Builders of packaging and handling machines need a compact AC servo motor, with a holding brake, to position a single axis. Some axes are vertical, so the motor must hold its load when power fails. It sits in tight frames without a fan, among oil mist and washing water. The cables leave differently on every machine, so the fitter must aim both plugs by hand.

It bolts to an existing seat: 54 mm square flange, 40 j6 × 2.5 mm pilot, four 4.5 mm holes on a 63 mm circle, plain 9 k6 × 20 mm shaft end. Both plugs are M23 × 1. The power plug has four 2 mm and four 1 mm contacts, the signal plug ten 1 mm contacts. The drive supplies 400 V three-phase, 1.5 A continuous and 8 A peak, and reads 8 V sine/cosine feedback with absolute position.

The maker is a drives firm with machining, grinding, presswork, winding, painting and assembly. Castings, forgings, extrusions, mouldings, sintered parts, gears, circuit boards, rubber and sheet metal come from regional suppliers.

| Target or limit | Value |
|---|---|
| Yearly volume | 10,000 |
| Standstill torque, continuous | 0.8 Nm |
| Peak torque | 3.5 Nm |
| Top speed | 8,000 rpm |
| Holding torque without power | 1 Nm |
| Brake supply | 24 V DC ±10% |
| Shaft load | 200 N across at mid-length, 50 N along |
| Bearing life, at a mean 3,000 rpm | 15,000 h |
| Length behind the mounting face, plugs off, connectors at any angle | 250 mm |
| Height over connectors | 110 mm |
| Mass | aim 2.1 kg, limit 2.6 kg |
| Aiming range, each connector | 180° |
| Load on each connector | 150 N up or down |
| Protection, plugs on | IP65, 0 to 40 °C |
| Works cost | €250 |

**Design reasoning**

**What the axis asks of a 54 mm motor**

The flange fixes the width, so torque has to come from length. The side load acts 10 mm in front of the mounting face. With bearing centres 12.5 and 166 mm behind that face, the front bearing carries 200 × 176/153.5 = 229 N and the rear one 29 N. Peak torque reacts through the whole frame. The brake must work with a hot coil on low voltage and a cold coil on high voltage.

**Design decisions**

1. **Order along the shaft: flange, stator, brake, rear bearing, encoder.** With the brake behind the rear bearing, the shaft would run on unsupported through about 35 mm of brake before it reached the encoder. Between stator and bearing, the brake's gap is set close to the bearing that locates the shaft.

2. **Twelve single teeth, wound before they are joined.** A one-piece core needs a lane for the winding needle, and only about 0.5 mm is left between neighbouring coils. Wound singly, each coil side holds 44 × 0.246 = 10.8 mm² of copper in about 18.5 mm² of room. The stack is 82 mm long with a 25 mm bore. Four coils in series have 4 × 44 × 0.187 m × 0.0172/0.246 = 2.3 Ω, so 1.5 A loses 3 × 1.5² × 2.3 = 16 W cold. Epoxy and the core carry this heat to the housing. The epoxy also covers the connection board and holds the leads clear of the brake.

3. **Eight poles in three rows, turned 5° from row to row.** Twelve slots and eight poles cog every 15°, so three steps of 5° cancel the main ripple. The NdFeB magnets are glued between ribs on the cores, under 0.25 mm of glass bandage. The running gap is 12.5 − 12.15 = 0.35 mm. I estimate 0.9 Nm at 1.5 A cold and 0.82 Nm with the magnets at 100 °C. A 75 mm stack would save 7 mm of length and about 0.1 kg, but with warm magnets it would give 0.75 Nm, 6% too little. The matching voltage is 36 V per 1,000 rpm, or 289 V at 8,000 rpm.

4. **An extruded housing, decided by cost.** A casting 152.5 mm long with 0.7° of draft would lose 1.9 mm a side, against a 3 mm wall. Milling from solid, with 3.4 mm holes drilled 45 diameters deep, does not fit a €250 motor. In 6063-T6 the screw ports come with the section, and only the bore and the ends are turned. Four M3 tie screws close both seams at once. At 1.5 kN each, friction at 25 mm radius holds 4 × 1,500 × 0.15 × 0.025 = 22.5 Nm.

5. **A permanent magnet closes the brake; the coil releases it.** The alternative is springs that close it and a coil that pulls it open. For the same 330 N on these pole faces, that coil needs 1.46 T across two 0.2 mm gaps, which is 465 ampere-turns for the air alone. At 21.6 V and 130 °C, 2,400 turns of 0.25 mm wire give about 464, with nothing left for the steel. Here the coil only cancels the magnet, at an estimated 690 ampere-turns. It gives about 460 to 880 over the supply and temperature range. The pull left is then 65 N at most, against 82 N from the flat spring (both estimates). That spring also carries the torque, without the play of a splined disc.

6. **The rear bearing locates, the front one floats.** The rear outer ring is bonded and shut in by the brake's flange, which keeps brake gap and encoder steady. If both warm by 50 K, the frame outgrows the shaft by 11 × 10⁻⁶ × 153.5 × 50 = 0.08 mm. The front ring has 0.5 mm to float, under a 50 N wave spring. An O-ring round it resists creep.

7. **Swivelling elbows in place of fixed outlets.** A fixed outlet would need a version for each cable direction. Each zinc elbow turns through 200° between stops, and a tolerance ring holds it up to about 2 Nm. At 34.5 mm from the swivel axis, 150 N gives 5.2 Nm. The neck is weakest at its O-ring groove, where this makes about 37 MPa.

8. **Earth connects first.** The earth contact stands 1.2 mm ahead of the phases. A spring joins it to the shell, the shell's press fit joins the hood, and screws on bare seats join the elbow.

9. **Metal stops set the squeeze of the frame's seals.** The 1 mm cords at the frame seams lie in 0.8 mm recesses. Feet on the rear cover hold its 1 mm gasket at 0.8 mm. Both are squeezed by 20%, however hard the screws are tightened.

**How 10,000 a year shapes the pieces**

- Flange, rear housing and cover: die-cast A380, with draft and cored pockets; bearing seats are turned.
- Connector bases, elbows and hoods: die-cast zinc, with fits turned and earthing seats left bare.
- Stator and rotor cores: stamped from 0.35 mm sheet and interlocked.
- Shaft: turned from C45, hardened under the seal and ground; the rotor is balanced on two brass rings.
- Brake poles, hub and armature: turned steel; the pole and friction faces are ground flat.
- Insulators and inserts: moulded in glass-filled PBT.
- Flat spring and encoder arm: blanked from hard stainless strip. The earthing spring, of phosphor bronze, is also formed.
- Contacts: cold-headed brass, gold-plated.
- Bought: 6001 and 6900 bearings, shaft seal, encoder, thermistor, rings, O-rings and screws.

**Building round an open brake**

1. Insulate and wind the teeth, bond them into a ring, then solder the board and add leads and thermistor.
2. Shrink the ring into the hot housing and pot it round a stepped mandrel.
3. Press cores and balance rings on the shaft. Glue and wrap the magnets, magnetise, and balance.
4. Join hub, flat spring and armature, and press the hub on up to its shim.
5. Fit rear bearing and brake into the rear housing, press this on to the shaft, and add the circlip. The brake is still open to a feeler gauge, which checks the 0.2 to 0.25 mm stroke that the shim was picked for.
6. Thread the leads through, guide the rotor into the stator, add flange and seal, and close the tie screws.
7. Fit the earth lead, and align and fix the encoder.
8. Fit bases and elbows, solder the contacts, then close hoods and cover.
9. Test insulation, earth, voltage, feedback, brake and leakage.

**Check against the brief**

| Target | Verdict |
|---|---|
| Volume 10,000 | Not shown yet. The processes suit it, but 12 × 10,000 = 120,000 wound teeth a year, the potting and the assembly must be set against our machines and hours |
| Interfaces | Met: 54 mm flange, 40 j6 × 2.5 mm pilot, 4.5 mm holes on 63 mm, 9 k6 × 20 mm shaft end and M23 × 1 threads, with four 2 mm and four 1 mm power contacts and ten 1 mm signal contacts. The encoder takes 8 V and gives sine/cosine and absolute position; its data protocol and contact order must still be matched to the drive |
| 0.8 Nm continuous | To be tested; 0.9 Nm estimated cold, and 0.75 × 82/75 = 0.82 Nm with warm magnets. That is only 2.5% to spare, so it must be measured on a hot motor |
| 3.5 Nm peak | To be tested; about 4.4 Nm estimated at 8 A |
| 8,000 rpm | To be tested; 289 V estimated, and the seal lip runs at 5 m/s |
| 1 Nm holding | Missed by estimate: the flat spring takes 82 N off the magnet's 330 N, and 248 N × 14.5 mm × 0.23 friction = 0.8 Nm. With a quarter in hand for these guesses, the magnet must pull 1.25/(0.0145 × 0.23) + 82 = 457 N when hot; poles and coil must be worked out anew to release it from 21.6 V hot to 26.4 V cold, and may lengthen the brake |
| 24 V ±10% | To be tested; 65 N left against 82 N. With the present coil the stronger magnet would leave 65 × 457/330 = 90 N and not let go, so the new coil must cancel it more closely |
| Shaft load | Met: about 27 MPa bending at the front bearing, and about 60 MPa combined with 4.4 Nm of torque at the 9 mm end. Even tripled for the notch at the shoulder, 180 MPa stays below the fatigue limit of C45, about 250 MPa; 50 N along adds under 1 MPa |
| 15,000 h | To be tested, and missed by estimate at the brake's worst supply. The rear 6900 governs: 0.56 × 29 + 1.5 × 100 = 166 N against a 2.7 kN rating gives about 24,000 h. Any pull left in the released brake adds to the 100 N; a lasting 65 N would cut the life to about 5,900 h. The rear bearing must become a 6000, rated 4.55 kN: even with 82 N left, 16 + 1.5 × 182 = 289 N gives about 22,000 h, for 2 mm of length and a wider seat. To clear its 26 mm ring, the brake screws must move outward, which takes a wider brake flange, and the earth post must move sideways, since a cover screw's post stands right behind it. This seat must be laid out together with the stronger brake |
| 250 mm length | Met: body 222.6 mm, or 233.8 mm with the signal connector turned back. It reaches furthest 14° short of that, where its rim stands at 192.5 + √(41.3² + 10.6²) = 235.1 mm. The larger rear bearing makes that about 237 mm, which leaves 13 mm for a longer brake, to be confirmed once that is sized |
| 110 mm height | Met: 99.5 mm |
| Mass | Limit not sure yet: 2.38 kg estimated, only 8% under 2.6 kg; the 2.1 kg aim is missed by 13%: is that light enough for your axes? The stronger brake and the larger rear bearing add to this, so the limit must be checked again by weighing |
| 180° aiming | Met: 200° between stops. Both can use the 180° outward from parallel at once, with 34 mm between their axes when parallel |
| 150 N on connectors | To be tested, above all the snap ring |
| IP65, 0 to 40 °C | To be tested |
| €250 | Not costed. The extrusion, the castings and the headed contacts serve it, but suppliers' prices and our own work times must be added up before release |

**Trade-offs and open points**

- The brake holds a load at rest. It is no working brake, and as modelled it reaches 1 Nm only if friction is 0.28 or more. That shortfall I don't accept; the stronger brake must close it. Power can fail while a load is moving, so the stops from speed that the lining bears must be tested and stated.
- With both connectors turned fully inward, 10° past parallel, their shells meet before the stops.
- Each motor needs its own brake shim.
- The housing may pass 60 °C in hard duty. This is still open: it must be measured at 0.8 Nm in 40 °C air without a fan, and can your machine guard it against touch?

The stronger brake and the larger rear bearing are not in the model that follows. Don't release it until it has the stronger brake, tried in stops from speed, or a hanging load could drop; the larger rear bearing must be in it too.

design.py (build123d, millimetres) builds the pieces and their assembly, and ends with product, the parts list, where each made piece names the folder of its shop programs. Its other words: bodies: what moves as one, the first standing still; joins: how the copies of a body hold; joints: a tree, each at 0 in the pose drawn; after: joints that move first; holds_by: the pair that keeps a setting, or hand, or load; flexible: thin and springy; stops: copies that meet at the end of a range; springs: their two ends; order: each copy with the way it comes from, and how far; show: about six seconds of the product at work; stands: false if it is held, hung or bolted down; mounted: what a wall, door or bench holds; bends: pressed aside as the other moves; part_of: the larger machine; in_place: wound, tied or threaded where it sits; yearly: how many are made in a year; spec: the ratings, loads, sizes and flows of such a product; harnesses: wires and cables with their ends, holds and runs, cut to length. Part 1 of 2:

FILE: design.py
"""Brushless AC servo motor, 54 mm flange, 0.8 Nm, with holding brake, encoder and two swivelling M23 connectors."""
from functools import cache
from math import cos, radians, sin, tan

from build123d import *


# Stations along the axis, from the mounting face
FLANGE_T, SEAM, COVER_AT = 7, 161, 215.5
FRONT_SEAM, SEAL_AT, FRONT_BEARING_AT, POTTING_AT, STACK_AT = 8.5, 0.5, 8.5, 23.5, 31
REAR_BEARING_AT, SHAFT_END, ENCODER_AT = 163, 174, 179

# Frame. Pilot, holes and shaft end: IEC 60072 type, 40 j6 on a 63 circle, 9 k6 x 20
SIDE, CORNER_R, FLAT, GROOVE_R, EDGE_BREAK = 54, 4, 17.5, 5, 0.4
HALF = SIDE / 2
PILOT_D, PILOT_H, RECESS_D, MOUNT_CIRCLE, MOUNT_D = 40, 2.5, 34.5, 63, 4.5
PILOT_RELIEF = [(PILOT_D / 2, -0.8), (PILOT_D / 2 - 0.25, -0.4), (PILOT_D / 2 - 0.25, 0)]  # an undercut, so that the face seats on a sharp-edged bore
END_D, END_L = 9, 20
FRONT_BORE, BORE, SPIGOT_H = 47, 48, 4
BLIND = 6.5  # depth of the small threads
CORD, CORD_DEPTH, CORD_WIDTH = 1, 0.8, 1.4  # static O-rings and their grooves
TIE_X, TIE_Y, TIE_L, TIE_THREAD = 24.2, 14.4, 167, 6.8  # the tie screws grip 6 of thread
M2_5_CLEAR, M3_CLEAR = 2.9, 3.4
FRONT_BEARING, REAR_BEARING = (12, 28, 8), (10, 22, 6)  # 6001 and 6900
SEAL, SEAL_STOP = (12, 22, 5), 19  # DIN 3760
WAVE_H, FRONT_BOSS_D, FRONT_BOSS_END, SEAT_PLAY = 2, 34, 20, 0.02
CREEP_AT = FRONT_BEARING_AT + FRONT_BEARING[2] / 2  # an O-ring keeps the floating ring from creeping round
CREEP_GROOVE = (FRONT_BEARING[1] / 2 + CORD_DEPTH, CREEP_AT - CORD_WIDTH / 2, CREEP_AT + CORD_WIDTH / 2)
RETAINER_AT, RETAINER_D, RETAINER_T = FRONT_BEARING_AT + FRONT_BEARING[2] + 0.5, 29.4, 1.2  # DIN 472 groove, with room to float

# Rear housing, measured from the seam
LIP, RIB, LEDGE, SHOULDER = 8.5, 10.5, 23, 20
REAR_L, DRAFT, CORE_DRAFT = COVER_AT - SEAM, 0.7, 1.3
PAD, PAD_R, PAD_X, PAD_TOP, PAD_EAVE, PAD_SLOPE = 26, 2.5, 17, 33, 26, 38
PADS = {"Power": (-PAD_X, LIP + PAD / 2), "Signal": (PAD_X, LIP + PAD / 2 + 10)}
ROOM_R, ROOM_W, ROOM_H, WEB = 22, 29.6, 48.6, 7
REAR_BOSS_D, REAR_BOSS_END, REAR_HOLE = 26, 10, 18.5
POCKET_D, POCKET_DEPTH, POCKET_FLOOR = 18, 5.3, 26  # seat of the swivel's tolerance ring, and the cored room under it
WINDOW_R, WINDOW_ANGLE, WINDOW_D = 20, 115, 6.5  # way for the stator and brake leads
EARTH_X, EARTH_TOP, POST_R, TAG_T, LOCK_T = -15.3, 12, 3.2, 0.8, 0.5  # earth post, ring tag and spring washer
ARM_HUB, ARM_BORE, ARM_T, ARM_EAR, ARM_WASHER = (22, 18), 12, 0.3, 5.2, 0.5  # encoder arm
LINK_W, LINK_X, LINK_ROOT, EAR_Y, FOOT_X, ARM_TURN = 1.2, 12.5, 2.5, 16.5, -6.3, 11  # its four links
ARM_AT = ENCODER_AT - ARM_WASHER - ARM_T
EAR_TOP = ARM_AT - SEAM
COVER_SCREW_R, COVER_POST_R, COVER_FOOT, GASKET_T, GASKET_GAP = 23.5, 3.7, 4.2, 1, 0.8
COVER_ANGLES = (0, 95, 180, 275)  # uneven, so that the cover can't go on crosswise
COVER_T, CROWN_D, CROWN_H, COVER_WALL, COVER_SEAT = 3.8, 48.6, 2.5, 2.2, 2.8  # wall and screw seats

# Stator: 12 single teeth, each wound in layers before they are bonded into a ring; four coils in series a phase, in star
SLOTS, STACK, STATOR_BORE, SHRINK_FIT = 12, 82, 25, 0.09
TOOTH, SHOE_X, YOKE_X, SLOT_MOUTH, TONGUE_AT, TONGUE_R = 3.2, 13.4, 21.2, 1.8, 23, 0.5
LINER_T, LINER_OVER, FLAP_END = 0.2, 0.8, 12.9
CAP_D, CAP_T, CAP_H, CAP_W, LIP_H = 46.4, 1.2, 7, 9.6, 4.4
COIL_X, COIL_GAP, TURNS, WIRE, TAIL_R = (13.7, 20.9), 0.27, 44, 0.56, (14.9, 20.2)
BOARD_D, BOARD_BORE, BOARD_T, LEAD_R, RESIN_OVER = 46.6, 26.6, 1.6, 21.3, 1.8
SENSOR_D, SENSOR_L, SENSOR_R = 2, 4.4, 20.5
GUARD_BORE, GUARD_H, DUCT_R, DUCT_D = 42.6, 14.5, 22.7, 1.8  # a collar of the resin carries the leads past the brake's armature
PITCH, VOLTS, PHASE_AMPS = 360 / SLOTS, 400, 1.5
STATOR_TURN = WINDOW_ANGLE - 1.5 * PITCH
BOARD_AT = STACK_AT + STACK + CAP_H
SLOT_SLOPE, LINER_MID = tan(radians(PITCH / 2)), LINER_T / 2
LINER_PATH = [(SHOE_X + LINER_MID, SHOE_X * SLOT_SLOPE - COIL_GAP), (SHOE_X + LINER_MID, TOOTH / 2 + LINER_MID), (YOKE_X - LINER_MID, TOOTH / 2 + LINER_MID),
              *[(x, x * SLOT_SLOPE - LINER_MID - 0.02) for x in (YOKE_X - LINER_MID, FLAP_END)]]

# Rotor: 8 poles in three staggered rows, for 0.82 Nm at 1.5 A with warm magnets, and 36 V at 1000 rpm
POLES, ROWS, STAGGER = 8, 3, 5
ROW = STACK / ROWS
MAGNET_X, MAGNET_W, MAGNET_T, MAGNET_CROWN, MAGNET_PLAY, CORE_D, BANDAGE_T, GLUE = 9.4, 7, 2.5, 8, 0.4, 21, 0.25, 0.05
MAGNET_R = MAGNET_X + MAGNET_T
CORE_SEAT, HUB_SEAT, COLLAR_D, PRESS_FIT, RING_T = 13, 12, 15, 0.03, 3
SHIM_AT, SHIM_D, SHIM_T = STACK_AT + STACK + RING_T, 19, 1  # DIN 988, picked in steps of 0.05 for a stroke of 0.2 to 0.25
TAPER_D, TAPER_L, CLIP_D, CLIP_T = 6.5, 6, 9.6, 1  # encoder taper 1:3; DIN 471 groove

STROKE, BRAKE_D, OUTER_POLE_BORE, INNER_POLE_D, INNER_POLE_BORE, BYPASS = 0.2, 41, 37.8, 20, 12.5, 1.5
HUB_D, HUB_FLANGE_D, HUB_T, ARMATURE_T = 18, 36, 2, 3.5
LEAF_T, LEAF_D, LEAF_BORE, RIVET_R, RIVET_D, HEAD_ROOM = 0.45, 35, 23, 14.5, 2, 4.5
LINING_T, BRAKE_COIL_L, POLE_FLOOR, BRAKE_MAGNET_D, BRAKE_MAGNET_T = 1.5, 20, 2.5, 35, 3
POLE_FLANGE_D, POLE_FLANGE, RELIEF_D, RELIEF = 39, 3.5, 17, 0.5  # the flange shuts in the rear bearing, clear of its inner ring
BRAKE_SCREW_R, NOTCH_R, NOTCH_D, BRAKE_PLAY = 16.5, 19.3, 4, 0.3
BUSH_FIT, BUSH_PLAY = 0.04, 0.06  # the bush grows by its fit, which leaves the cup a glue line
BRAKE_TURNS, BRAKE_WIRE, BRAKE_AMPS = 2400, 0.25, 0.31  # 78 ohms on 24 V
FLOOR_BORE = INNER_POLE_D + 2 * BYPASS
COIL_ROOM = LINING_T + BRAKE_COIL_L + 2 * BRAKE_PLAY
CUP_L = COIL_ROOM + POLE_FLOOR
BUSH_L = POLE_FLOOR + BRAKE_MAGNET_T + 2 * GLUE
BRAKE_L = COIL_ROOM + BUSH_L + POLE_FLANGE  # the cup is bonded face down on a plate, so that poles and lining lie flush
POLES_AT = REAR_BEARING_AT - BRAKE_L
ARMATURE_AT = POLES_AT - ARMATURE_T
LEAF_AT = ARMATURE_AT - STROKE - LEAF_T
HUB_AT = SHIM_AT + SHIM_T
HUB_L = LEAF_AT - HUB_AT

# Encoder
ENCODER_D, ENCODER_L, ENCODER_HEAD, SOCKET_Y = 36, 25, 22, 11

# Connectors, measured from the pad; M23 x 1
BASE, BASE_R, BASE_T, BASE_SCREWS, BASE_SEAT, BASE_H = 25.5, 3, 5.2, 19.8, 4.4, 7.5
NECK_D, NECK_BORE, NECK_PLAY, NECK_TIP = 16, 11, 0.1, -6.5
NECK_GROOVE, RING_GROOVE = (6.9, 2.2, 4.2), (7.55, -0.15, 1.35)  # radius, from, to
SNAP_W, SNAP_T, GRIP_L = 1.75, 1.2, 5  # snap ring and tolerance ring
SWIVEL, LUG, LUG_R, LUG_H = (-10, 190), 20, 10, 2.2  # stop lug
MOUTH_Z, NOSE_Y, COLLAR_R = 25, -24.5, 13
ELBOW_ROOM, ELBOW_FLOOR, ROOF, PEG_Y, PEG_TOP = 11.5, 11, 36, -8.4, 22
FLOOR_HALF, FLOOR_TAPER = 9.5, 8  # the hood seats on this wedge, which lets the base screws pass while the hood is off
ELBOW_ROWS = [  # y, half width, top and its radius, bottom and its radius
    (0, 14, 39.5, 1.2, 6, 5.5), (-4, 14, 39.5, 1.5, 5.8, 6), (-9, 14, 39.5, 2.8, 5.5, 8),
    (-14, 13.8, 39.3, 5.5, 6.5, 11), (-19, 13.3, 38.6, 9.5, 9.5, 12.2), (-23, 12.7, 37.8, 12.2, 12.2, 12.2)]
JOINT_Y, JOINT_Z, JOINT_R = -3.5, 33.5, 10
HOOD_SCREW, HOOD_SEAT, HOOD_THREAD = (9.6, 5), 37, 7.3
SPOT_D, SPOT_DEPTH = 5.2, 0.3  # bare seats under the screws, which earth hood and shell
THREAD_D, SHELL_L, SHELL_NOSE, THREAD_END, SHELL_BORE = 23, 16.8, 21.6, 10, 20
SHELL_SPIGOT, SHELL_FIT, SHELL_BACK, SHELL_SEAT, SHELL_THROAT, SHELL_STEP = 20, 0.08, -5.5, 7.5, 17.5, 4
KEY_W, KEY_R = 2, 9.35  # keyway that keeps the insert from turning
SKIRT_END, SKIRT_BORE, LATCH_Y, LATCH_SLIT, BARB = -7.3, 15.2, (-4, -1), 1.2, 0.4  # the insert's skirt and its two latches
PLUG_GROOVE = (10.3, 0.8, 2.8)
INSERT_BACK, INSERT_FLOOR, PIN_TIP, PIN_COLLAR, PIN_TAIL, CUP_DEPTH = 1.5, 5.5, 14.3, 0.8, 3.5, 2  # depths
THICK_PIN, THIN_PIN = (2, 3, 2.4, 1.2), (1, 2, 1.5, 0.7)  # pin, collar, shank, solder cup
PIN_R, PHASE_R, EARTH_LEAD = 6.5, 5.8, 1.2  # the earth contact stands forward, and meets first
CHAMBER_D, CHAMBER_WALL = 3.2, 0.9  # each phase's solder cup lies deep in a chamber of its own
BOND_T, BOND_W, BOND_EYE, BOND_R = 0.5, 2.4, 4.6, 1  # earthing spring
BOND_PATH = [(BOND_EYE / 2, -BOND_T / 2), (-7.2, -BOND_T / 2), (-8.9, -6), (-7.7, -8.2)]  # as (y, z); its knee is drawn 0.4 into the shell
PHASE_SEAT = INSERT_BACK - BOND_T - EARTH_LEAD


def polar(r, angle):
    return r * cos(radians(angle)), r * sin(radians(angle))


def corners(x, y):
    return [(x, y), (-x, y), (-x, -y), (x, -y)]


TIES = corners(TIE_X, TIE_Y)
PORTS = TIES + corners(TIE_Y, TIE_X)  # the extrusion is alike on all four sides
MOUNTS = [polar(MOUNT_CIRCLE / 2, 45 + 90 * k) for k in range(4)]
BRAKE_SCREWS = [polar(BRAKE_SCREW_R, 45 + 90 * k) for k in range(4)]
COVER_SCREWS = [polar(COVER_SCREW_R, a) for a in COVER_ANGLES]
WINDOW = polar(WINDOW_R, WINDOW_ANGLE)
EARS, ENCODER_SCREWS = [[tuple(Vector(p).rotate(Axis.Z, ARM_TURN + turn))[:2] for turn in (0, 180)] for p in ((LINK_X, EAR_Y), (FOOT_X, LINK_X))]
HUB_RIVETS = [polar(RIVET_R, 120 * k) for k in range(3)]
ARMATURE_SCREWS = [polar(RIVET_R, 60 + 120 * k) for k in range(3)]
BASE_HOLES = corners(BASE_SCREWS / 2, BASE_SCREWS / 2)
HOOD_SCREWS = corners(*HOOD_SCREW)[:2]
PHASE_PINS = {name: polar(PHASE_R, a) for name, a in (("U", 25), ("V", 90), ("W", 155))}
POWER_PINS = PHASE_PINS | {"PE": (0, 0)}
AUX_PINS = {name: polar(PIN_R, a) for name, a in (("5", -25), ("6", -58), ("7", -122), ("8", -155))}
SIGNAL_PINS = {str(k + 1): polar(PIN_R, 90 - 36 * k) for k in range(10)}

# Turned outlines, as (radius, z)
SEAL_BORE = [(SEAL[1] / 2 + 0.3, SEAL_AT), (SEAL[1] / 2, SEAL_AT + 0.8), (SEAL[1] / 2, SEAL_AT + SEAL[2]), (SEAL_STOP / 2, SEAL_AT + SEAL[2])]
FLANGE_FRONT = [(RECESS_D / 2 - 0.3, SEAL_AT), (RECESS_D / 2, -PILOT_H), (PILOT_D / 2 - 0.4, -PILOT_H), (PILOT_D / 2, 0.4 - PILOT_H), *PILOT_RELIEF]
FRONT_SEAT, REAR_SEAT = [(d + SEAT_PLAY) / 2 for _, d, _ in (FRONT_BEARING, REAR_BEARING)]
FLANGE_BORE = [(FRONT_SEAT + 0.5, FRONT_BOSS_END), (FRONT_SEAT, FRONT_BOSS_END - 1), (FRONT_SEAT, FRONT_BEARING_AT - WAVE_H), (SEAL_STOP / 2, FRONT_BEARING_AT - WAVE_H)]
FLANGE_SPIGOT = [(FRONT_BORE / 2 - 0.5, FRONT_SEAM + SPIGOT_H), (FRONT_BORE / 2 - 0.01, FRONT_SEAM + SPIGOT_H - 1), (FRONT_BORE / 2 - 0.01, FRONT_SEAM)]
HOUSING_L = SEAM - FRONT_SEAM
HOUSING_BORE = [(FRONT_BORE / 2 + CORD_WIDTH, 0), (FRONT_BORE / 2 + CORD_WIDTH, CORD_DEPTH), (FRONT_BORE / 2, CORD_DEPTH),
                (FRONT_BORE / 2, STACK_AT - FRONT_SEAM), (BORE / 2, STACK_AT - FRONT_SEAM), (BORE / 2, HOUSING_L - CORD_DEPTH - 0.7),
                (BORE / 2 + 0.2, HOUSING_L - CORD_DEPTH), (BORE / 2 + CORD_WIDTH, HOUSING_L - CORD_DEPTH), (BORE / 2 + CORD_WIDTH, HOUSING_L)]
BRAKE_SEAT = REAR_BEARING_AT - SEAM
REAR_SPIGOT = [(BORE / 2 - 0.4, -SPIGOT_H), (BORE / 2 - 0.01, 0.8 - SPIGOT_H), (BORE / 2 - 0.01, 0)]
REAR_BORE = [(POLE_FLANGE_D / 2 + 0.02, -SPIGOT_H), (POLE_FLANGE_D / 2 + 0.02, BRAKE_SEAT), (REAR_SEAT + 0.3, BRAKE_SEAT), (REAR_SEAT, BRAKE_SEAT + 0.6),
             (REAR_SEAT, BRAKE_SEAT + REAR_BEARING[2]), (REAR_HOLE / 2, BRAKE_SEAT + REAR_BEARING[2]), (REAR_HOLE / 2, REAR_BOSS_END)]
CLIP_AT, TRACK_END = REAR_BEARING_AT + REAR_BEARING[2], FRONT_BEARING_AT - 1
JOURNALS = [  # ground seats: diameter, from, to; the shaft end in the middle of k6, and the seal's track low in h11, so that the bearing passes it freely
    (END_D + 0.005, -END_L, -0.6), (SEAL[0] - 0.08, 0, TRACK_END), (FRONT_BEARING[0] + 0.01, TRACK_END, FRONT_BEARING_AT + FRONT_BEARING[2]),
    (CORE_SEAT + PRESS_FIT, STACK_AT - RING_T, HUB_AT), (HUB_SEAT + PRESS_FIT, HUB_AT + 1, LEAF_AT + 1), (REAR_BEARING[0] + 0.01, REAR_BEARING_AT, SHAFT_END)]
HUB_MOUTH = [(HUB_SEAT / 2 + 0.7, 0), (HUB_SEAT / 2, 1.4)]
BUSH_R = (FLOOR_BORE - BUSH_PLAY) / 2
BUSH_OUTLINE = [(BUSH_R - 0.2, 0), (BUSH_R, 0.5), (BUSH_R, BUSH_L)]
BUSH_BORE = [((INNER_POLE_D - BUSH_FIT) / 2 + 0.4, BUSH_L), ((INNER_POLE_D - BUSH_FIT) / 2, BUSH_L - 0.8), ((INNER_POLE_D - BUSH_FIT) / 2, 0)]
CENTRE_HOLE = [(2.65, -END_L), (1.6, 1.8 - END_L), (1.6, 2.6 - END_L)]  # DIN 332 D M3
FRONT_THREAD, REAR_THREAD = 10, 14
TAPER = [(TAPER_D / 2, SHAFT_END), (TAPER_D / 2 - TAPER_L / 6, SHAFT_END - TAPER_L)]
SHELL_OUTLINE = [(SHELL_NOSE / 2 - 0.2, SHELL_L), (SHELL_NOSE / 2, SHELL_L - 0.2), (SHELL_NOSE / 2, THREAD_END), (THREAD_D / 2, THREAD_END - 0.7),
                 (THREAD_D / 2, 0), ((SHELL_SPIGOT + SHELL_FIT) / 2, 0),
                 ((SHELL_SPIGOT + SHELL_FIT) / 2, SHELL_BACK + 0.6), (SHELL_SPIGOT / 2 - 0.2, SHELL_BACK)]
SHELL_INSIDE = [(SHELL_BORE / 2, SHELL_L), (SHELL_BORE / 2, SHELL_STEP), (SHELL_THROAT / 2, SHELL_STEP), (SHELL_THROAT / 2, SHELL_BACK)]
SNAP_ROOM = NECK_D / 2 + SNAP_W + 0.15
BASE_BORE = [(SNAP_ROOM, 0), (SNAP_ROOM, RING_GROOVE[2]), ((NECK_D + NECK_PLAY) / 2, RING_GROOVE[2]), ((NECK_D + NECK_PLAY) / 2, BASE_H - LUG_H - 0.8),
             (NECK_D / 2 + 0.6, BASE_H - LUG_H), (NECK_D / 2 + 0.6, BASE_H)]
BASE_SEAL_R = 10.5


def spun(outline):
    """An outline of (radius, z) turned about z."""
    with BuildPart() as part:
        with BuildSketch(Plane.XZ):
            Polygon(*outline, align=None)
        revolve(axis=Axis.Z)
    return part.part


def filled(outline):
    """The same, closed along the axis."""
    return spun([(0, outline[0][1]), *outline, (0, outline[-1][1])])


def ring(bore, d, z0, z1):
    return spun([(bore / 2, z0), (d / 2, z0), (d / 2, z1), (bore / 2, z1)])


def groove(r, z0, z1):
    """What a groove to radius r takes off the outside."""
    return ring(2 * r, 2 * r + 6, z0, z1)


def holes(places, d, z0, z1):
    return Part([Pos(*p) * ring(0, d, z0, z1).solid() for p in places])


def tapped(places, d, pitch, z, depth, point=0.3):
    """Blind threads from z, with the drilled end beyond; a negative depth goes toward -z."""
    way, core = depth / abs(depth), d - pitch
    end = z + depth + way * 1.6 * pitch
    hole = spun([(0, z), (d / 2, z), (d / 2, z + depth), (core / 2, z + depth), (core / 2, end), (0, end + way * point * core)])
    return Part([Pos(*p) * hole.solid() for p in places])


def drafted(sketch, z, amount, taper):
    with BuildPart() as part:
        with BuildSketch(Plane.XY.offset(z)):
            add(sketch)
        extrude(amount=amount, taper=taper)
    return part.part


# Frame
def corner_grooves():
    """One in each corner, in line with the mounting screws."""
    with BuildSketch() as grooves, Locations(*corners(FLAT + 10, FLAT + 10)):
        RectangleRounded(20, 20, GROOVE_R)
    return grooves.sketch


def housing_outline():
    with BuildSketch() as outline:
        Rectangle(SIDE, SIDE)
        add(corner_grooves(), mode=Mode.SUBTRACT)
        fillet([v for v in outline.vertices() if max(abs(v.X), abs(v.Y)) > HALF - 0.1], 0.6)
    return outline.sketch


def behind_ears():
    return drafted(corner_grooves(), FLANGE_T, SPIGOT_H, -2)


def flange_plate(stock=0):
    """It runs on behind its four ears in the housing's section, for the threads of the tie screws."""
    with BuildPart() as part:
        with BuildSketch(Plane.XY.offset(FRONT_SEAM + stock)):
            RectangleRounded(SIDE, SIDE, CORNER_R)
        extrude(amount=-FRONT_SEAM - 2 * stock, taper=1)
        chamfer(part.edges().group_by(Axis.Z)[0], EDGE_BREAK + stock)
        add(behind_ears(), mode=Mode.SUBTRACT)
    return part.part


def flange_pocket():
    """The cored ring between bearing boss and spigot."""
    boss = FRONT_BOSS_D / 2
    return spun([(boss - 0.4, FRONT_BOSS_END + 1), (boss + 0.1, 4.6), (boss + 0.7, 4), (20.2, 4), (20.8, 4.6), (21.5, FRONT_BOSS_END + 1)])


def make_flange():
    with BuildPart() as part:
        add(flange_plate())
        add(filled([*FLANGE_FRONT[1:], *FLANGE_SPIGOT[::-1], (FRONT_BOSS_D / 2 + 2, FRONT_SEAM + SPIGOT_H), (FRONT_BOSS_D / 2 + 2, FRONT_BOSS_END)]))
        add(filled([*FLANGE_BORE, *SEAL_BORE[::-1], *FLANGE_FRONT[:2]]), mode=Mode.SUBTRACT)
        add(flange_pocket(), mode=Mode.SUBTRACT)
        add([ring(0, RETAINER_D, RETAINER_AT, RETAINER_AT + RETAINER_T + 0.1), ring(0, 2 * CREEP_GROOVE[0], *CREEP_GROOVE[1:])], mode=Mode.SUBTRACT)
        add(holes(MOUNTS, MOUNT_D, 0, FLANGE_T), mode=Mode.SUBTRACT)
        add(tapped(TIES, 3, 0.5, FRONT_SEAM, -TIE_THREAD, point=0), mode=Mode.SUBTRACT)
    return part.part


def make_housing():
    with BuildPart() as part:
        extrude(housing_outline(), HOUSING_L)
        add(filled(HOUSING_BORE), mode=Mode.SUBTRACT)
        add(holes(PORTS, M3_CLEAR, 0, HOUSING_L), mode=Mode.SUBTRACT)
    return part.part


def rear_outline(z):
    """The cross-shaped section of the rear housing at z, with its draft."""
    quarter = [(HALF, RIB), (LEDGE, RIB), (FLAT, SHOULDER), (FLAT, HALF)]
    half = quarter + [(-x, y) for x, y in quarter[::-1]]
    with BuildSketch() as outline:
        Polygon(*half, *[(-x, -y) for x, y in half], align=None)
        if z > LIP:
            offset(amount=(LIP - z) * tan(radians(DRAFT)), kind=Kind.INTERSECTION)
        fillet(outline.vertices(), 0.8)
    return outline.sketch


def room_outline(z=REAR_L):
    """The encoder room at z, with four posts for the cover screws."""
    lean = (REAR_L - z) * tan(radians(CORE_DRAFT))
    with BuildSketch() as outline:
        Circle(ROOM_R - lean)
        RectangleRounded(ROOM_W - 2 * lean, ROOM_H - 2 * lean, 3 - lean)
        with Locations(*COVER_SCREWS):
            Circle(COVER_POST_R + lean, mode=Mode.SUBTRACT)
    return outline.sketch


def pad_plane(x, z, y=PAD_TOP):
    return Plane((x, y, z), x_dir=(1, 0, 0), z_dir=(0, 1, 0))


def pad_block(x, z):
    """One connector pad, 0.5 high of its milled top."""
    with BuildPart() as part:
        with BuildSketch(pad_plane(x, z, PAD_TOP + 0.5)):
            RectangleRounded(PAD - 0.4, PAD - 0.4, PAD_R)
        extrude(amount=-18, taper=-1)
    return part.part


def pad(x, z):
    """The same, cut back below to a sloping corbel."""
    with BuildPart() as part:
        add(pad_block(x, z))
        side = x / abs(x)
        split(bisect_by=Plane((x + side * PAD / 2, PAD_EAVE, z), z_dir=(-side * sin(radians(PAD_SLOPE)), cos(radians(PAD_SLOPE)), -0.015)))
    return part.part


def pad_pocket(x, z):
    """The pocket under a connector and its way down into the room."""
    with BuildPart() as part:
        with BuildSketch(pad_plane(x, z, POCKET_FLOOR)):
            Circle(POCKET_D / 2 - 0.5)
        extrude(amount=10, taper=-2)
        with BuildSketch(pad_plane(x * 0.82, z, POCKET_FLOOR)):
            Circle(5.4)
        extrude(amount=-5, taper=3)
    return part.part


@cache
def room_shape():
    """The encoder room round the bearing boss and the posts for earth screw and encoder arm."""
    with BuildPart() as room:
        loft([Pos(0, 0, z) * room_outline(z) for z in (WEB, REAR_L + 1)], ruled=True)
        add(filled([(REAR_BOSS_D / 2, WEB), (REAR_BOSS_D / 2 - 0.2, REAR_BOSS_END)]), mode=Mode.SUBTRACT)
        for place, r, top in [((EARTH_X, 0), POST_R, EARTH_TOP), *[(ear, ARM_EAR / 2, EAR_TOP) for ear in EARS]]:
            add(Pos(*place) * filled([(r + 0.4, WEB), (r, top)]), mode=Mode.SUBTRACT)
        fillet(room.edges().group_by(Axis.Z)[0], 0.6)
    return room.part


@cache
def rear_casting():
    """The rear housing behind its seam, before machining."""
    with BuildPart() as part:
        add(drafted(housing_outline(), LIP, -LIP, DRAFT))
        loft([Pos(0, 0, z) * rear_outline(z) for z in (LIP, REAR_L + 0.5)], ruled=True)
        add([pad(*place) for place in PADS.values()])
        add(room_shape(), mode=Mode.SUBTRACT)
        add([pad_pocket(*place) for place in PADS.values()], mode=Mode.SUBTRACT)
    return part.part


def spigot_gap():
    """The spigot is left open where the leads pass."""
    with BuildSketch() as gap, PolarLocations(BORE / 2 - 2, 1, WINDOW_ANGLE):
        Rectangle(8, WINDOW_D + 0.5)
    return drafted(gap.sketch, -0.5, -SPIGOT_H, -5)


def make_rear_housing():
    with BuildPart() as part:
        add(rear_casting())
        split(bisect_by=Plane.XY.offset(REAR_L), keep=Keep.BOTTOM)
        split(bisect_by=pad_plane(0, 0), keep=Keep.BOTTOM)
        add(filled(REAR_SPIGOT))
        add([filled(REAR_BORE), spigot_gap()], mode=Mode.SUBTRACT)
        add(holes(TIES, M3_CLEAR, 0, LIP), mode=Mode.SUBTRACT)
        add(holes(BRAKE_SCREWS, M3_CLEAR, -SPIGOT_H, WEB), mode=Mode.SUBTRACT)
        add(holes([WINDOW], WINDOW_D, -SPIGOT_H, WEB + 1), mode=Mode.SUBTRACT)
        add(tapped([(EARTH_X, 0)], 3, 0.5, EARTH_TOP, -BLIND), mode=Mode.SUBTRACT)
        add(tapped(EARS, 2.5, 0.45, EAR_TOP, -BLIND), mode=Mode.SUBTRACT)
        add(tapped(COVER_SCREWS, 2.5, 0.45, REAR_L, -BLIND), mode=Mode.SUBTRACT)
        for place in PADS.values():
            add(pad_plane(*place) * (tapped(BASE_HOLES, 2.5, 0.45, 0, -BLIND) + ring(0, POCKET_D, -POCKET_DEPTH, 0)), mode=Mode.SUBTRACT)
    return part.part


def cover_slots(width):
    """One from each cover screw out to the rim."""
    with BuildSketch() as slots, Locations(*[Rot(0, 0, a) * Pos(COVER_SCREW_R + 3, 0) for a in COVER_ANGLES]):
        SlotCenterToCenter(6, width)
    return slots.sketch


def make_cover():
    with BuildPart() as part:
        add(drafted(rear_outline(REAR_L), 0, COVER_T, 2))
        add(filled([(CROWN_D / 2, COVER_T), (CROWN_D / 2 - 0.1, COVER_T + CROWN_H - 0.6), (CROWN_D / 2 - 0.7, COVER_T + CROWN_H)]))
        hollow = COVER_T + CROWN_H - COVER_WALL
        add(filled([(18.6, 0), (18.3, hollow - 0.8), (17.5, hollow)]), mode=Mode.SUBTRACT)
        add(drafted(cover_slots(5.4), COVER_SEAT, 4, -3), mode=Mode.SUBTRACT)  # screw seats
        with BuildSketch():  # feet that stand on the housing and set the gasket's squeeze
            add(cover_slots(COVER_FOOT))
            add(rear_outline(REAR_L), mode=Mode.INTERSECT)
        extrude(amount=-GASKET_GAP)
        add(holes(COVER_SCREWS, M2_5_CLEAR, -GASKET_GAP, COVER_T), mode=Mode.SUBTRACT)
    return part.part


def make_cover_gasket():
    with BuildPart() as part:
        with BuildSketch():
            add(rear_outline(REAR_L))
            add([room_outline(), cover_slots(COVER_FOOT + 0.2)], mode=Mode.SUBTRACT)
        extrude(amount=GASKET_T)
    return part.part


# Stator
def tooth_outline(d, gap=0):
    """The tooth that lies on +x, with its shoe and its share of the yoke."""
    def edge(x, inset):
        return x, x * SLOT_SLOPE - inset / cos(radians(PITCH / 2))
    half = [edge(SHOE_X - 2, SLOT_MOUTH / 2), edge(SHOE_X, SLOT_MOUTH / 2), (SHOE_X, TOOTH / 2), (YOKE_X, TOOTH / 2), edge(YOKE_X, gap), edge(d, gap)]
    with BuildSketch() as sheet:
        Polygon(*[(x, -y) for x, y in half], *half[::-1], align=None)
        Circle(d / 2, mode=Mode.INTERSECT)
        Circle(STATOR_BORE / 2, mode=Mode.SUBTRACT)
    return sheet.sketch


@cache
def make_stator_core():
    """One of twelve segments; a tongue and a groove line it up with its neighbours."""
    with BuildPart() as part:
        with BuildSketch():
            add(tooth_outline(BORE + SHRINK_FIT))
            with Locations(polar(TONGUE_AT, PITCH / 2)):
                Circle(TONGUE_R - 0.02)
            with Locations(polar(TONGUE_AT, -PITCH / 2)):
                Circle(TONGUE_R, mode=Mode.SUBTRACT)
        extrude(amount=STACK)
    return part.part


def strip(path, thickness, radius):
    """The section of a bent strip, from its centre line and its inner radius."""
    with BuildSketch() as section:
        with BuildLine():
            FilletPolyline(*path, radius=radius + thickness / 2)
        trace(line_width=thickness)
    return section.sketch


@cache
def make_slot_liner():
    """It lines shoe, flank and yoke; its flap is held open for winding, then closes over the coil and parts it from the next phase."""
    with BuildPart() as part:
        with BuildSketch(Plane.XY.offset(-LINER_OVER)):
            add(strip(LINER_PATH, LINER_T, LINER_T))
        extrude(amount=STACK + 2 * LINER_OVER, dir=(0, 0, 1))
    return part.part


@cache
def make_end_insulator():
    inner, outer = SHOE_X + LINER_T, YOKE_X - LINER_T
    with BuildPart() as part:
        extrude(tooth_outline(CAP_D, gap=TONGUE_R + 0.1), CAP_T)
        with BuildSketch(Plane.XY.offset(CAP_T)), Locations((inner, 0)):  # a lip that keeps the wire off the shoe and out of the bore
            Rectangle(inner - STATOR_BORE / 2 - 0.05, TOOTH + 1.6, align=(Align.MAX, Align.CENTER))
        extrude(amount=LIP_H - CAP_T, taper=0.7)
        with BuildSketch(Plane.XY.offset(CAP_T)), Locations((outer, 0)):  # a wall that carries the board
            Rectangle(CAP_T + 0.2, CAP_W, align=(Align.MIN, Align.CENTER))
        extrude(amount=CAP_H - CAP_T, taper=0.7)
        with Locations(((inner + outer) / 2, 0, CAP_T)):  # a round bridge over the tooth
            Cylinder(TOOTH / 2 - 0.1, outer - inner + 0.8, arc_size=180, rotation=(90, 90, 0), align=(Align.CENTER, Align.MIN, Align.CENTER))
    return part.part


@cache
def make_coil(varnish=0):
    eye, length = TOOTH + 2 * LINER_T, STACK + 2 * CAP_T + TOOTH - 0.2 - 2 * varnish
    wide = 2 * (COIL_X[0] * SLOT_SLOPE - COIL_GAP + varnish)
    with BuildPart() as part:
        with BuildSketch(Plane.YZ.offset(COIL_X[0])), Locations((0, STACK / 2)):
            SlotOverall(length + wide - eye + 2 * varnish, wide, rotation=90)
        extrude(amount=COIL_X[1] - COIL_X[0], taper=-PITCH / 2)
        with BuildSketch(Plane.YZ), Locations((0, STACK / 2)):
            SlotOverall(length, eye, rotation=90)
        extrude(amount=YOKE_X, mode=Mode.SUBTRACT)
        add(holes([(r, 0) for r in TAIL_R], WIRE, STACK + 3.5, STACK + CAP_H + BOARD_T + 0.8))  # start and end of the wire
    return part.part


TAIL_HOLES = [[polar(r, PITCH * k) for r in TAIL_R] for k in range(SLOTS)]
LEAD_HOLES = [polar(LEAD_R, PITCH * (k + 0.5)) for k in range(3)]
SENSOR_XY = polar(SENSOR_R, -PITCH / 2)


def make_connection_board():
    with BuildPart() as part:
        add(ring(BOARD_BORE, BOARD_D, 0, BOARD_T))
        add(holes(sum(TAIL_HOLES, []), 0.85, 0, BOARD_T), mode=Mode.SUBTRACT)
        add(holes(LEAD_HOLES, 1.15, 0, BOARD_T), mode=Mode.SUBTRACT)
        add(holes([SENSOR_XY], SENSOR_D + 0.2, 0, BOARD_T), mode=Mode.SUBTRACT)
    return part.part


def make_thermistor():
    """It reaches down through the board, between the end turns of two coils."""
    return ring(0, SENSOR_D, BOARD_T - SENSOR_L, BOARD_T)


INSULATOR_PLACES = [Rot(180, 0, 0), Pos(0, 0, STACK)]
LINER_PLACES = [Location(), Pos(0, 0, STACK) * Rot(180, 0, 0)]
LEADS = {"U": (LEAD_R, 0.5), "V": (LEAD_R, 1.5), "W": (LEAD_R, 2.5), "ptc": (SENSOR_R, -0.5)}  # radius on the board, and place in slot pitches


def lead_way(r):
    """From the board out into the resin's collar, as (radius, height over the board)."""
    return [(r, 0), (r, 1.2), (DUCT_R, 5), (DUCT_R, GUARD_H)]


def lead_duct(r):
    with BuildPart() as part:
        with BuildLine(Plane.XZ):
            FilletPolyline(*lead_way(r), radius=3)
        with BuildSketch(), Locations((r, 0)):
            Circle(DUCT_D / 2)
        sweep()
    return part.part


def make_potting():
    """It covers the board too, whose pads lie too near the housing for 400 V in air; a stepped mandrel forms its bore, its rear face and the collar."""
    front, board = POTTING_AT - STACK_AT, STACK + CAP_H
    top = board + BOARD_T
    inside = [(GUARD_BORE / 2 + 0.15, top + GUARD_H), (GUARD_BORE / 2, top + RESIN_OVER + 4), (HUB_FLANGE_D / 2 + 1, top + RESIN_OVER), (STATOR_BORE / 2, top + RESIN_OVER)]
    with BuildPart() as part:
        add(spun([(STATOR_BORE / 2, front), (FRONT_BORE / 2, front), (FRONT_BORE / 2, 0), (BORE / 2, 0), (BORE / 2, top + GUARD_H), *inside]))
        with BuildSketch(Plane.XY.offset(-LINER_OVER)):  # the resin between the wires in the slots is left out
            RegularPolygon(YOKE_X, SLOTS, major_radius=False, rotation=PITCH / 2)
            RegularPolygon(SHOE_X, SLOTS, major_radius=False, rotation=PITCH / 2, mode=Mode.SUBTRACT)
            with PolarLocations(SHOE_X + 0.5, SLOTS, PITCH / 2):
                Rectangle(1.3, 2 * COIL_GAP)
        extrude(amount=STACK + 2 * LINER_OVER, mode=Mode.SUBTRACT)
        add(ring(2 * YOKE_X, BORE, 0, STACK), mode=Mode.SUBTRACT)
        with PolarLocations(0, SLOTS):
            add([make_stator_core(), make_coil(varnish=0.03), *[place * make_end_insulator() for place in INSULATOR_PLACES]], mode=Mode.SUBTRACT)
        add([Pos(*SENSOR_XY, board) * make_thermistor(), ring(BOARD_BORE, BOARD_D, board, top)], mode=Mode.SUBTRACT)
        add([Rot(0, 0, PITCH * k) * Pos(0, 0, top) * lead_duct(r) for r, k in LEADS.values()], mode=Mode.SUBTRACT)  # the resin closes round the leads
    return part.part.solids().sort_by(SortBy.VOLUME)[-1]


# Rotor
def shaft_outline(stock=0):
    """From the front tip to the rear one; stock is what the lathe leaves on the ground seats."""
    end, track, front, core, hub, rear = [d / 2 + stock for d, *_ in JOURNALS]
    collar, core_end, hub_start, free = JOURNALS[2][2], SHIM_AT + 0.3, JOURNALS[4][1], HUB_SEAT / 2 - 0.2
    return [(END_D / 2 - 1, -END_L), (end, 1 - END_L), (end, -0.6), (END_D / 2 + 0.6, 0), (SEAL[0] / 2 - 0.5, 0), (track, 1), (track, TRACK_END), (front, TRACK_END + 0.3),
            (front, collar), (COLLAR_D / 2, collar), (COLLAR_D / 2, STACK_AT - RING_T), (core, STACK_AT - RING_T), (core, core_end), (hub, hub_start),
            (hub, LEAF_AT), (free, LEAF_AT + 1), (free, REAR_BEARING_AT), (rear, REAR_BEARING_AT), (rear, SHAFT_END - 0.5), (REAR_BEARING[0] / 2 - 0.5, SHAFT_END)]


def make_shaft():
    with BuildPart() as part:
        add(filled(shaft_outline()))
        add(ring(CLIP_D, COLLAR_D, CLIP_AT, CLIP_AT + CLIP_T + 0.1), mode=Mode.SUBTRACT)
        add([filled(CENTRE_HOLE), filled(TAPER)], mode=Mode.SUBTRACT)
        add(tapped([(0, 0)], 3, 0.5, -END_L, FRONT_THREAD), mode=Mode.SUBTRACT)
        add(tapped([(0, 0)], 3, 0.5, SHAFT_END, -REAR_THREAD), mode=Mode.SUBTRACT)
    return part.part


def make_rotor_core(stock=0):
    """Ribs between its flats place the magnets, and index it in the press."""
    with BuildPart() as part:
        with BuildSketch():
            Circle(CORE_D / 2)
            with PolarLocations(MAGNET_X - GLUE, POLES):
                Rectangle(MAGNET_T, MAGNET_W + 2 * GLUE, align=(Align.MIN, Align.CENTER), mode=Mode.SUBTRACT)
            Circle(CORE_SEAT / 2 - stock, mode=Mode.SUBTRACT)
        extrude(amount=ROW)
    return part.part


def make_magnet(stock=0):
    """Crowned, for a sine-shaped field; grade N40SH, for 150 C; north and south outward by turns."""
    with BuildPart() as part:
        with BuildSketch():
            with Locations((MAGNET_T - MAGNET_CROWN, 0)):
                Circle(MAGNET_CROWN + stock)
            with Locations((-stock, 0)):
                Rectangle(MAGNET_CROWN, MAGNET_W + 2 * stock, align=(Align.MIN, Align.CENTER), mode=Mode.INTERSECT)
        extrude(amount=ROW - MAGNET_PLAY)
    return part.part


def make_bandage():
    return ring(2 * MAGNET_R, 2 * (MAGNET_R + BANDAGE_T), 0, STACK)


def make_balance_ring():
    return ring(CORE_SEAT, 2 * MAGNET_R, 0, RING_T)


# Brake
def make_brake_hub():
    with BuildPart() as part:
        add([ring(HUB_SEAT, HUB_D, 0, HUB_L), ring(HUB_SEAT, HUB_FLANGE_D, HUB_L - HUB_T, HUB_L)])
        add(filled(HUB_MOUTH), mode=Mode.SUBTRACT)
        add(holes(HUB_RIVETS, RIVET_D + 0.1, 0, HUB_L), mode=Mode.SUBTRACT)
        add(holes(ARMATURE_SCREWS, HEAD_ROOM, 0, HUB_L), mode=Mode.SUBTRACT)
    return part.part


def make_flat_spring():
    """Riveted to the hub and screwed to the armature by turns: it carries the torque, and draws the armature back."""
    with BuildPart() as part:  # drawn flat, though the closed brake bows it by the stroke
        add(ring(LEAF_BORE, LEAF_D, 0, LEAF_T))
        add(holes(HUB_RIVETS + ARMATURE_SCREWS, RIVET_D + 0.1, 0, LEAF_T), mode=Mode.SUBTRACT)
    return part.part


def make_armature():
    with BuildPart() as part:
        add(ring(INNER_POLE_BORE, BRAKE_D, 0, ARMATURE_T))
        add(holes(ARMATURE_SCREWS, 2, 0, ARMATURE_T), mode=Mode.SUBTRACT)
        add(holes(HUB_RIVETS, HEAD_ROOM, 0, ARMATURE_T), mode=Mode.SUBTRACT)
    return part.part


def make_outer_pole():
    """A cup; the gap between its floor and the inner pole takes the magnet's flux while the coil is on."""
    with BuildPart() as part:
        add(ring(FLOOR_BORE, BRAKE_D, 0, CUP_L))
        add(ring(0, OUTER_POLE_BORE, 0, COIL_ROOM), mode=Mode.SUBTRACT)
        add(holes([(NOTCH_R, 0)], NOTCH_D, COIL_ROOM - BRAKE_PLAY, CUP_L), mode=Mode.SUBTRACT)  # the coil's leads go out straight through the floor
    return part.part


def make_pole_bush():
    """Brass, pressed on the inner pole and bonded in the cup: it centres cup and magnet, keeps the gap, and carries the cup's torque."""
    return spun(BUSH_OUTLINE + BUSH_BORE)


def make_inner_pole():
    with BuildPart() as part:
        add([ring(INNER_POLE_BORE, INNER_POLE_D, 0, BRAKE_L), ring(INNER_POLE_BORE, POLE_FLANGE_D, BRAKE_L - POLE_FLANGE, BRAKE_L)])
        add(ring(0, RELIEF_D, BRAKE_L - RELIEF, BRAKE_L), mode=Mode.SUBTRACT)
        add(holes(BRAKE_SCREWS, 3, BRAKE_L - POLE_FLANGE, BRAKE_L), mode=Mode.SUBTRACT)
        add(holes([WINDOW], WINDOW_D, BRAKE_L - POLE_FLANGE, BRAKE_L), mode=Mode.SUBTRACT)
    return part.part


def make_brake_magnet():
    return ring(FLOOR_BORE + BRAKE_PLAY, BRAKE_MAGNET_D, 0, BRAKE_MAGNET_T)


def make_brake_coil():
    """Wrapped in polyimide tape, and bedded in resin clear of the steel all round."""
    return ring(INNER_POLE_D + BRAKE_PLAY, OUTER_POLE_BORE - BRAKE_PLAY, 0, BRAKE_COIL_L)


def make_friction_ring():
    return ring(INNER_POLE_D + BRAKE_PLAY, OUTER_POLE_BORE - BRAKE_PLAY, 0, LINING_T)


# Encoder
def make_encoder_arm():
    """Two links to the housing and two, at right angles, to the encoder: stiff against turning, soft in all other ways."""
    (long, short), inner, outer = [size / 2 for size in ARM_HUB], LINK_X - LINK_W / 2, LINK_X + LINK_W / 2
    root = short - LINK_ROOT
    half = [(outer, -short), (outer, EAR_Y), (inner, EAR_Y), (inner, -root), (long, -root), (long, short), (short, short),
            (short, outer), (FOOT_X, outer), (FOOT_X, inner), (root, inner), (root, short)]
    with BuildPart() as part:
        with BuildSketch() as blank:
            Polygon(*half, *[(-x, -y) for x, y in half], align=None, rotation=ARM_TURN)
            with Locations(*EARS, *ENCODER_SCREWS):
                Circle(ARM_EAR / 2)
            fillet([v for v in blank.vertices() if sum(v in e.vertices() and e.geom_type == GeomType.LINE for e in blank.edges())], 0.4)
            Circle(ARM_BORE / 2, mode=Mode.SUBTRACT)
        extrude(amount=ARM_T)
        add(holes(EARS + ENCODER_SCREWS, 2.7, 0, ARM_T), mode=Mode.SUBTRACT)
    return part.part


def make_encoder_body():
    with BuildPart() as part:
        add(ring(8.2, ENCODER_D, 0, ENCODER_L))
        add(holes(ENCODER_SCREWS, 2.5, 0, 5), mode=Mode.SUBTRACT)
        with Locations((0, -SOCKET_Y, ENCODER_L)):
            Box(13.9, 3.8, 6, mode=Mode.SUBTRACT)
    return part.part


def make_encoder_shaft():
    tip = SHAFT_END - ENCODER_AT - TAPER_L + 0.6
    return spun([(1.6, tip), (TAPER[1][0] + 0.1, tip), (TAPER_D / 2 + 0.25, tip + TAPER_L + 0.9), (4, tip + TAPER_L + 0.9), (4, ENCODER_HEAD), (1.6, ENCODER_HEAD)])


# Connectors
def stop_sector(r, angle, z0, z1):
    """A sector about z, centred on +x."""
    with BuildPart() as part:
        with BuildSketch(Plane.XZ.rotated((0, 0, -angle / 2))):
            Polygon((0, z0), (r, z0), (r, z1), (0, z1), align=None)
        revolve(axis=Axis.Z, revolution_arc=angle)
    return part.part


@cache
def base_casting():
    with BuildPart() as part:
        with BuildSketch():
            RectangleRounded(BASE, BASE, BASE_R)
        extrude(amount=BASE_T, taper=1.5)
        add(filled([(12.2, BASE_T), (11.2, BASE_H)]))
        with BuildSketch(Plane.XY.offset(BASE_SEAT)):
            with Locations(*corners(BASE_SCREWS / 2 + 2.4, BASE_SCREWS / 2 + 2.4)):
                RectangleRounded(10, 10, 2.6)
        extrude(amount=4, taper=-3.5, mode=Mode.SUBTRACT)
        with Locations(*BASE_HOLES):
            add(filled([(1.35, 0), (1.57, BASE_SEAT)]), mode=Mode.SUBTRACT)
        add(ring(2 * BASE_SEAL_R, 2 * (BASE_SEAL_R + CORD_WIDTH), 0, CORD_DEPTH), mode=Mode.SUBTRACT)
        add(stop_sector(LUG_R + 0.2, SWIVEL[1] - SWIVEL[0] + LUG, BASE_H - LUG_H, BASE_H), mode=Mode.SUBTRACT)
    return part.part


def make_connector_base():
    with BuildPart() as part:
        add(base_casting())
        add(filled(BASE_BORE), mode=Mode.SUBTRACT)
    return part.part


def elbow_section(y, half, top, top_r, bottom, bottom_r):
    lean = tan(radians(1))
    side = [(half - lean * (MOUTH_Z - bottom), bottom), (half, MOUTH_Z), (half - lean * (top - MOUTH_Z), top)]
    with BuildSketch(Plane.XZ.offset(-y)) as section:
        Polygon(*side, *[(-x, z) for x, z in side[::-1]], align=None)
        fillet(section.vertices().group_by(Axis.Y)[-1], top_r)
        fillet(section.vertices().group_by(Axis.Y)[0], bottom_r)
    return section.sketch


def nose_plane():
    return Plane.XZ.offset(-NOSE_Y).shift_origin((0, NOSE_Y, MOUTH_Z))


def hood_plan(r):
    """The inside of the hood from below: round at the back, square toward the mouth."""
    with BuildSketch() as plan:
        Circle(r)
        Rectangle(2 * r, r + 6, align=(Align.CENTER, Align.MAX))
        fillet(plan.vertices().group_by(Axis.Y)[0], r - 5)
    return plan.sketch

def elbow_room():
    """The inside of the elbow, round its two screw posts."""
    post = filled([(2.9, ELBOW_FLOOR), (2.4, JOINT_Z + 1)])
    return filled([(ELBOW_ROOM - 0.3, ELBOW_FLOOR), (ELBOW_ROOM, JOINT_Z + 1)]) - [Pos(*p) * post for p in HOOD_SCREWS]


@cache
def elbow_shape():
    """Elbow and hood as one: round at the back, flowing into the collar."""
    with BuildPart() as part:
        sections = [elbow_section(*row) for row in ELBOW_ROWS]
        loft(sections)
        revolve(split(sections[0], Plane.YZ, mode=Mode.PRIVATE), Axis.Z, 180)
        split(bisect_by=Plane.XY.offset(BASE_H))
    return part.part


def behind_joint():
    """What lies under and behind the curved joint between elbow and hood."""
    with BuildPart() as part:
        with BuildSketch(Plane.YZ) as side:
            Polygon((JOINT_Y - 0.8, 0), (40, 0), (40, JOINT_Z), (JOINT_Y, JOINT_Z), align=None)
            fillet(side.vertices().sort_by_distance((JOINT_Y, JOINT_Z, 0))[0], JOINT_R)
        extrude(amount=40, both=True)
    return part.part


@cache
def elbow_casting():
    with BuildPart() as part:
        add(elbow_shape())
        add(behind_joint(), mode=Mode.INTERSECT)
        add(drafted(hood_plan(FLOOR_HALF), BASE_H, ELBOW_FLOOR - BASE_H, FLOOR_TAPER))  # floor
        add(elbow_room(), mode=Mode.SUBTRACT)
        add(Pos(0, PEG_Y) * filled([(1.5, ELBOW_FLOOR), (1.25, PEG_TOP)]))  # peg for the cable tie
        add(filled([(NECK_D / 2 + 0.45, BASE_H - LUG_H + 0.1), (NECK_D / 2 + 0.5, BASE_H)]))
        add(Rot(0, 0, 90) * stop_sector(LUG_R, LUG, BASE_H - LUG_H + 0.1, BASE_H))
    return part.part


def wire_way():
    return filled([(NECK_BORE / 2, NECK_TIP - 1), (NECK_BORE / 2 + 0.3, ELBOW_FLOOR - 1), (NECK_BORE / 2 + 1.3, ELBOW_FLOOR)])


NECK_OUTLINE = [(NECK_D / 2 - 1.1, NECK_TIP), (NECK_D / 2, NECK_TIP + 1.8), (NECK_D / 2, BASE_H - LUG_H + 0.1)]


def make_elbow():
    with BuildPart() as part:
        add([elbow_casting(), filled(NECK_OUTLINE)])
        add([groove(*NECK_GROOVE), groove(*RING_GROOVE)], mode=Mode.SUBTRACT)
        add(wire_way(), mode=Mode.SUBTRACT)
        add(tapped(HOOD_SCREWS, 2.5, 0.45, JOINT_Z, -HOOD_THREAD), mode=Mode.SUBTRACT)
    return part.part


def hood_room():
    """The inside of the hood, round a land for each screw."""
    waist = FLOOR_HALF + GLUE - (ELBOW_FLOOR - BASE_H) * tan(radians(FLOOR_TAPER))
    rows = ((FLOOR_HALF + GLUE, BASE_H), (waist, ELBOW_FLOOR), (waist - 0.4, JOINT_Z + 0.3), (waist - 1.5, ROOF))
    room = loft([Pos(0, 0, z) * hood_plan(r) for r, z in rows], ruled=True)
    land = filled([(3.2, JOINT_Z), (3.5, ROOF + 1)])
    return room - [Pos(*p) * land for p in HOOD_SCREWS]


def hood_throat():
    """The cored way to the contacts; its mouth is bored for the shell."""
    seat = SHELL_SPIGOT / 2 - 0.3
    return nose_plane() * filled([(seat, 0), (seat - 0.15, 0.3 - SHELL_SEAT), (SHELL_THROAT / 2, 0.3 - SHELL_SEAT), (SHELL_THROAT / 2 - 0.6, NOSE_Y + 10)])


@cache
def hood_casting():
    top = ELBOW_ROWS[0][2]
    with BuildPart() as part:
        add([elbow_shape(), nose_plane() * filled([(COLLAR_R - 0.4, 0), (COLLAR_R, -0.4), (COLLAR_R, -2.2)])])
        with BuildSketch(Plane.XY.offset(top - 0.3)):  # the arrow that shows the way of the plug
            Polygon((0, NOSE_Y + 2.5), (2.6, -9), (-2.6, -9), align=None)
        extrude(amount=-2)
        add([behind_joint(), hood_room(), hood_throat()], mode=Mode.SUBTRACT)
        with BuildSketch(Plane.XY.offset(HOOD_SEAT + SPOT_DEPTH)):  # screw seats, open to the sides
            for p in HOOD_SCREWS:
                SlotCenterPoint(Vector(p) * 1.3, p, 5.3)
        extrude(amount=3, taper=-3, mode=Mode.SUBTRACT)
        add(holes(HOOD_SCREWS, M2_5_CLEAR, JOINT_Z - 3, HOOD_SEAT + SPOT_DEPTH), mode=Mode.SUBTRACT)
        with BuildSketch(Plane.XY.offset(top - 2)):  # two slots at the back
            for angle in (90 - 37, 90 + 13):
                with BuildLine(mode=Mode.PRIVATE):
                    arc = CenterArc((0, 0), 11.2, angle, 24)
                SlotArc(arc, 1.8)
        extrude(amount=2, mode=Mode.SUBTRACT)
    return part.part


def make_hood():
    with BuildPart() as part:
        add(hood_casting())
        add(nose_plane() * ring(0, SHELL_SPIGOT, -SHELL_SEAT, 0), mode=Mode.SUBTRACT)
        add(holes(HOOD_SCREWS, SPOT_D, HOOD_SEAT, HOOD_SEAT + SPOT_DEPTH), mode=Mode.SUBTRACT)
    return part.part


def make_shell():
    with BuildPart() as part:
        add(spun(SHELL_OUTLINE + SHELL_INSIDE[::-1]))
        add(groove(*PLUG_GROOVE), mode=Mode.SUBTRACT)
        Box(KEY_R, KEY_W, 2 * SHELL_L, align=(Align.MIN, Align.CENTER, Align.CENTER), mode=Mode.SUBTRACT)
    return part.part
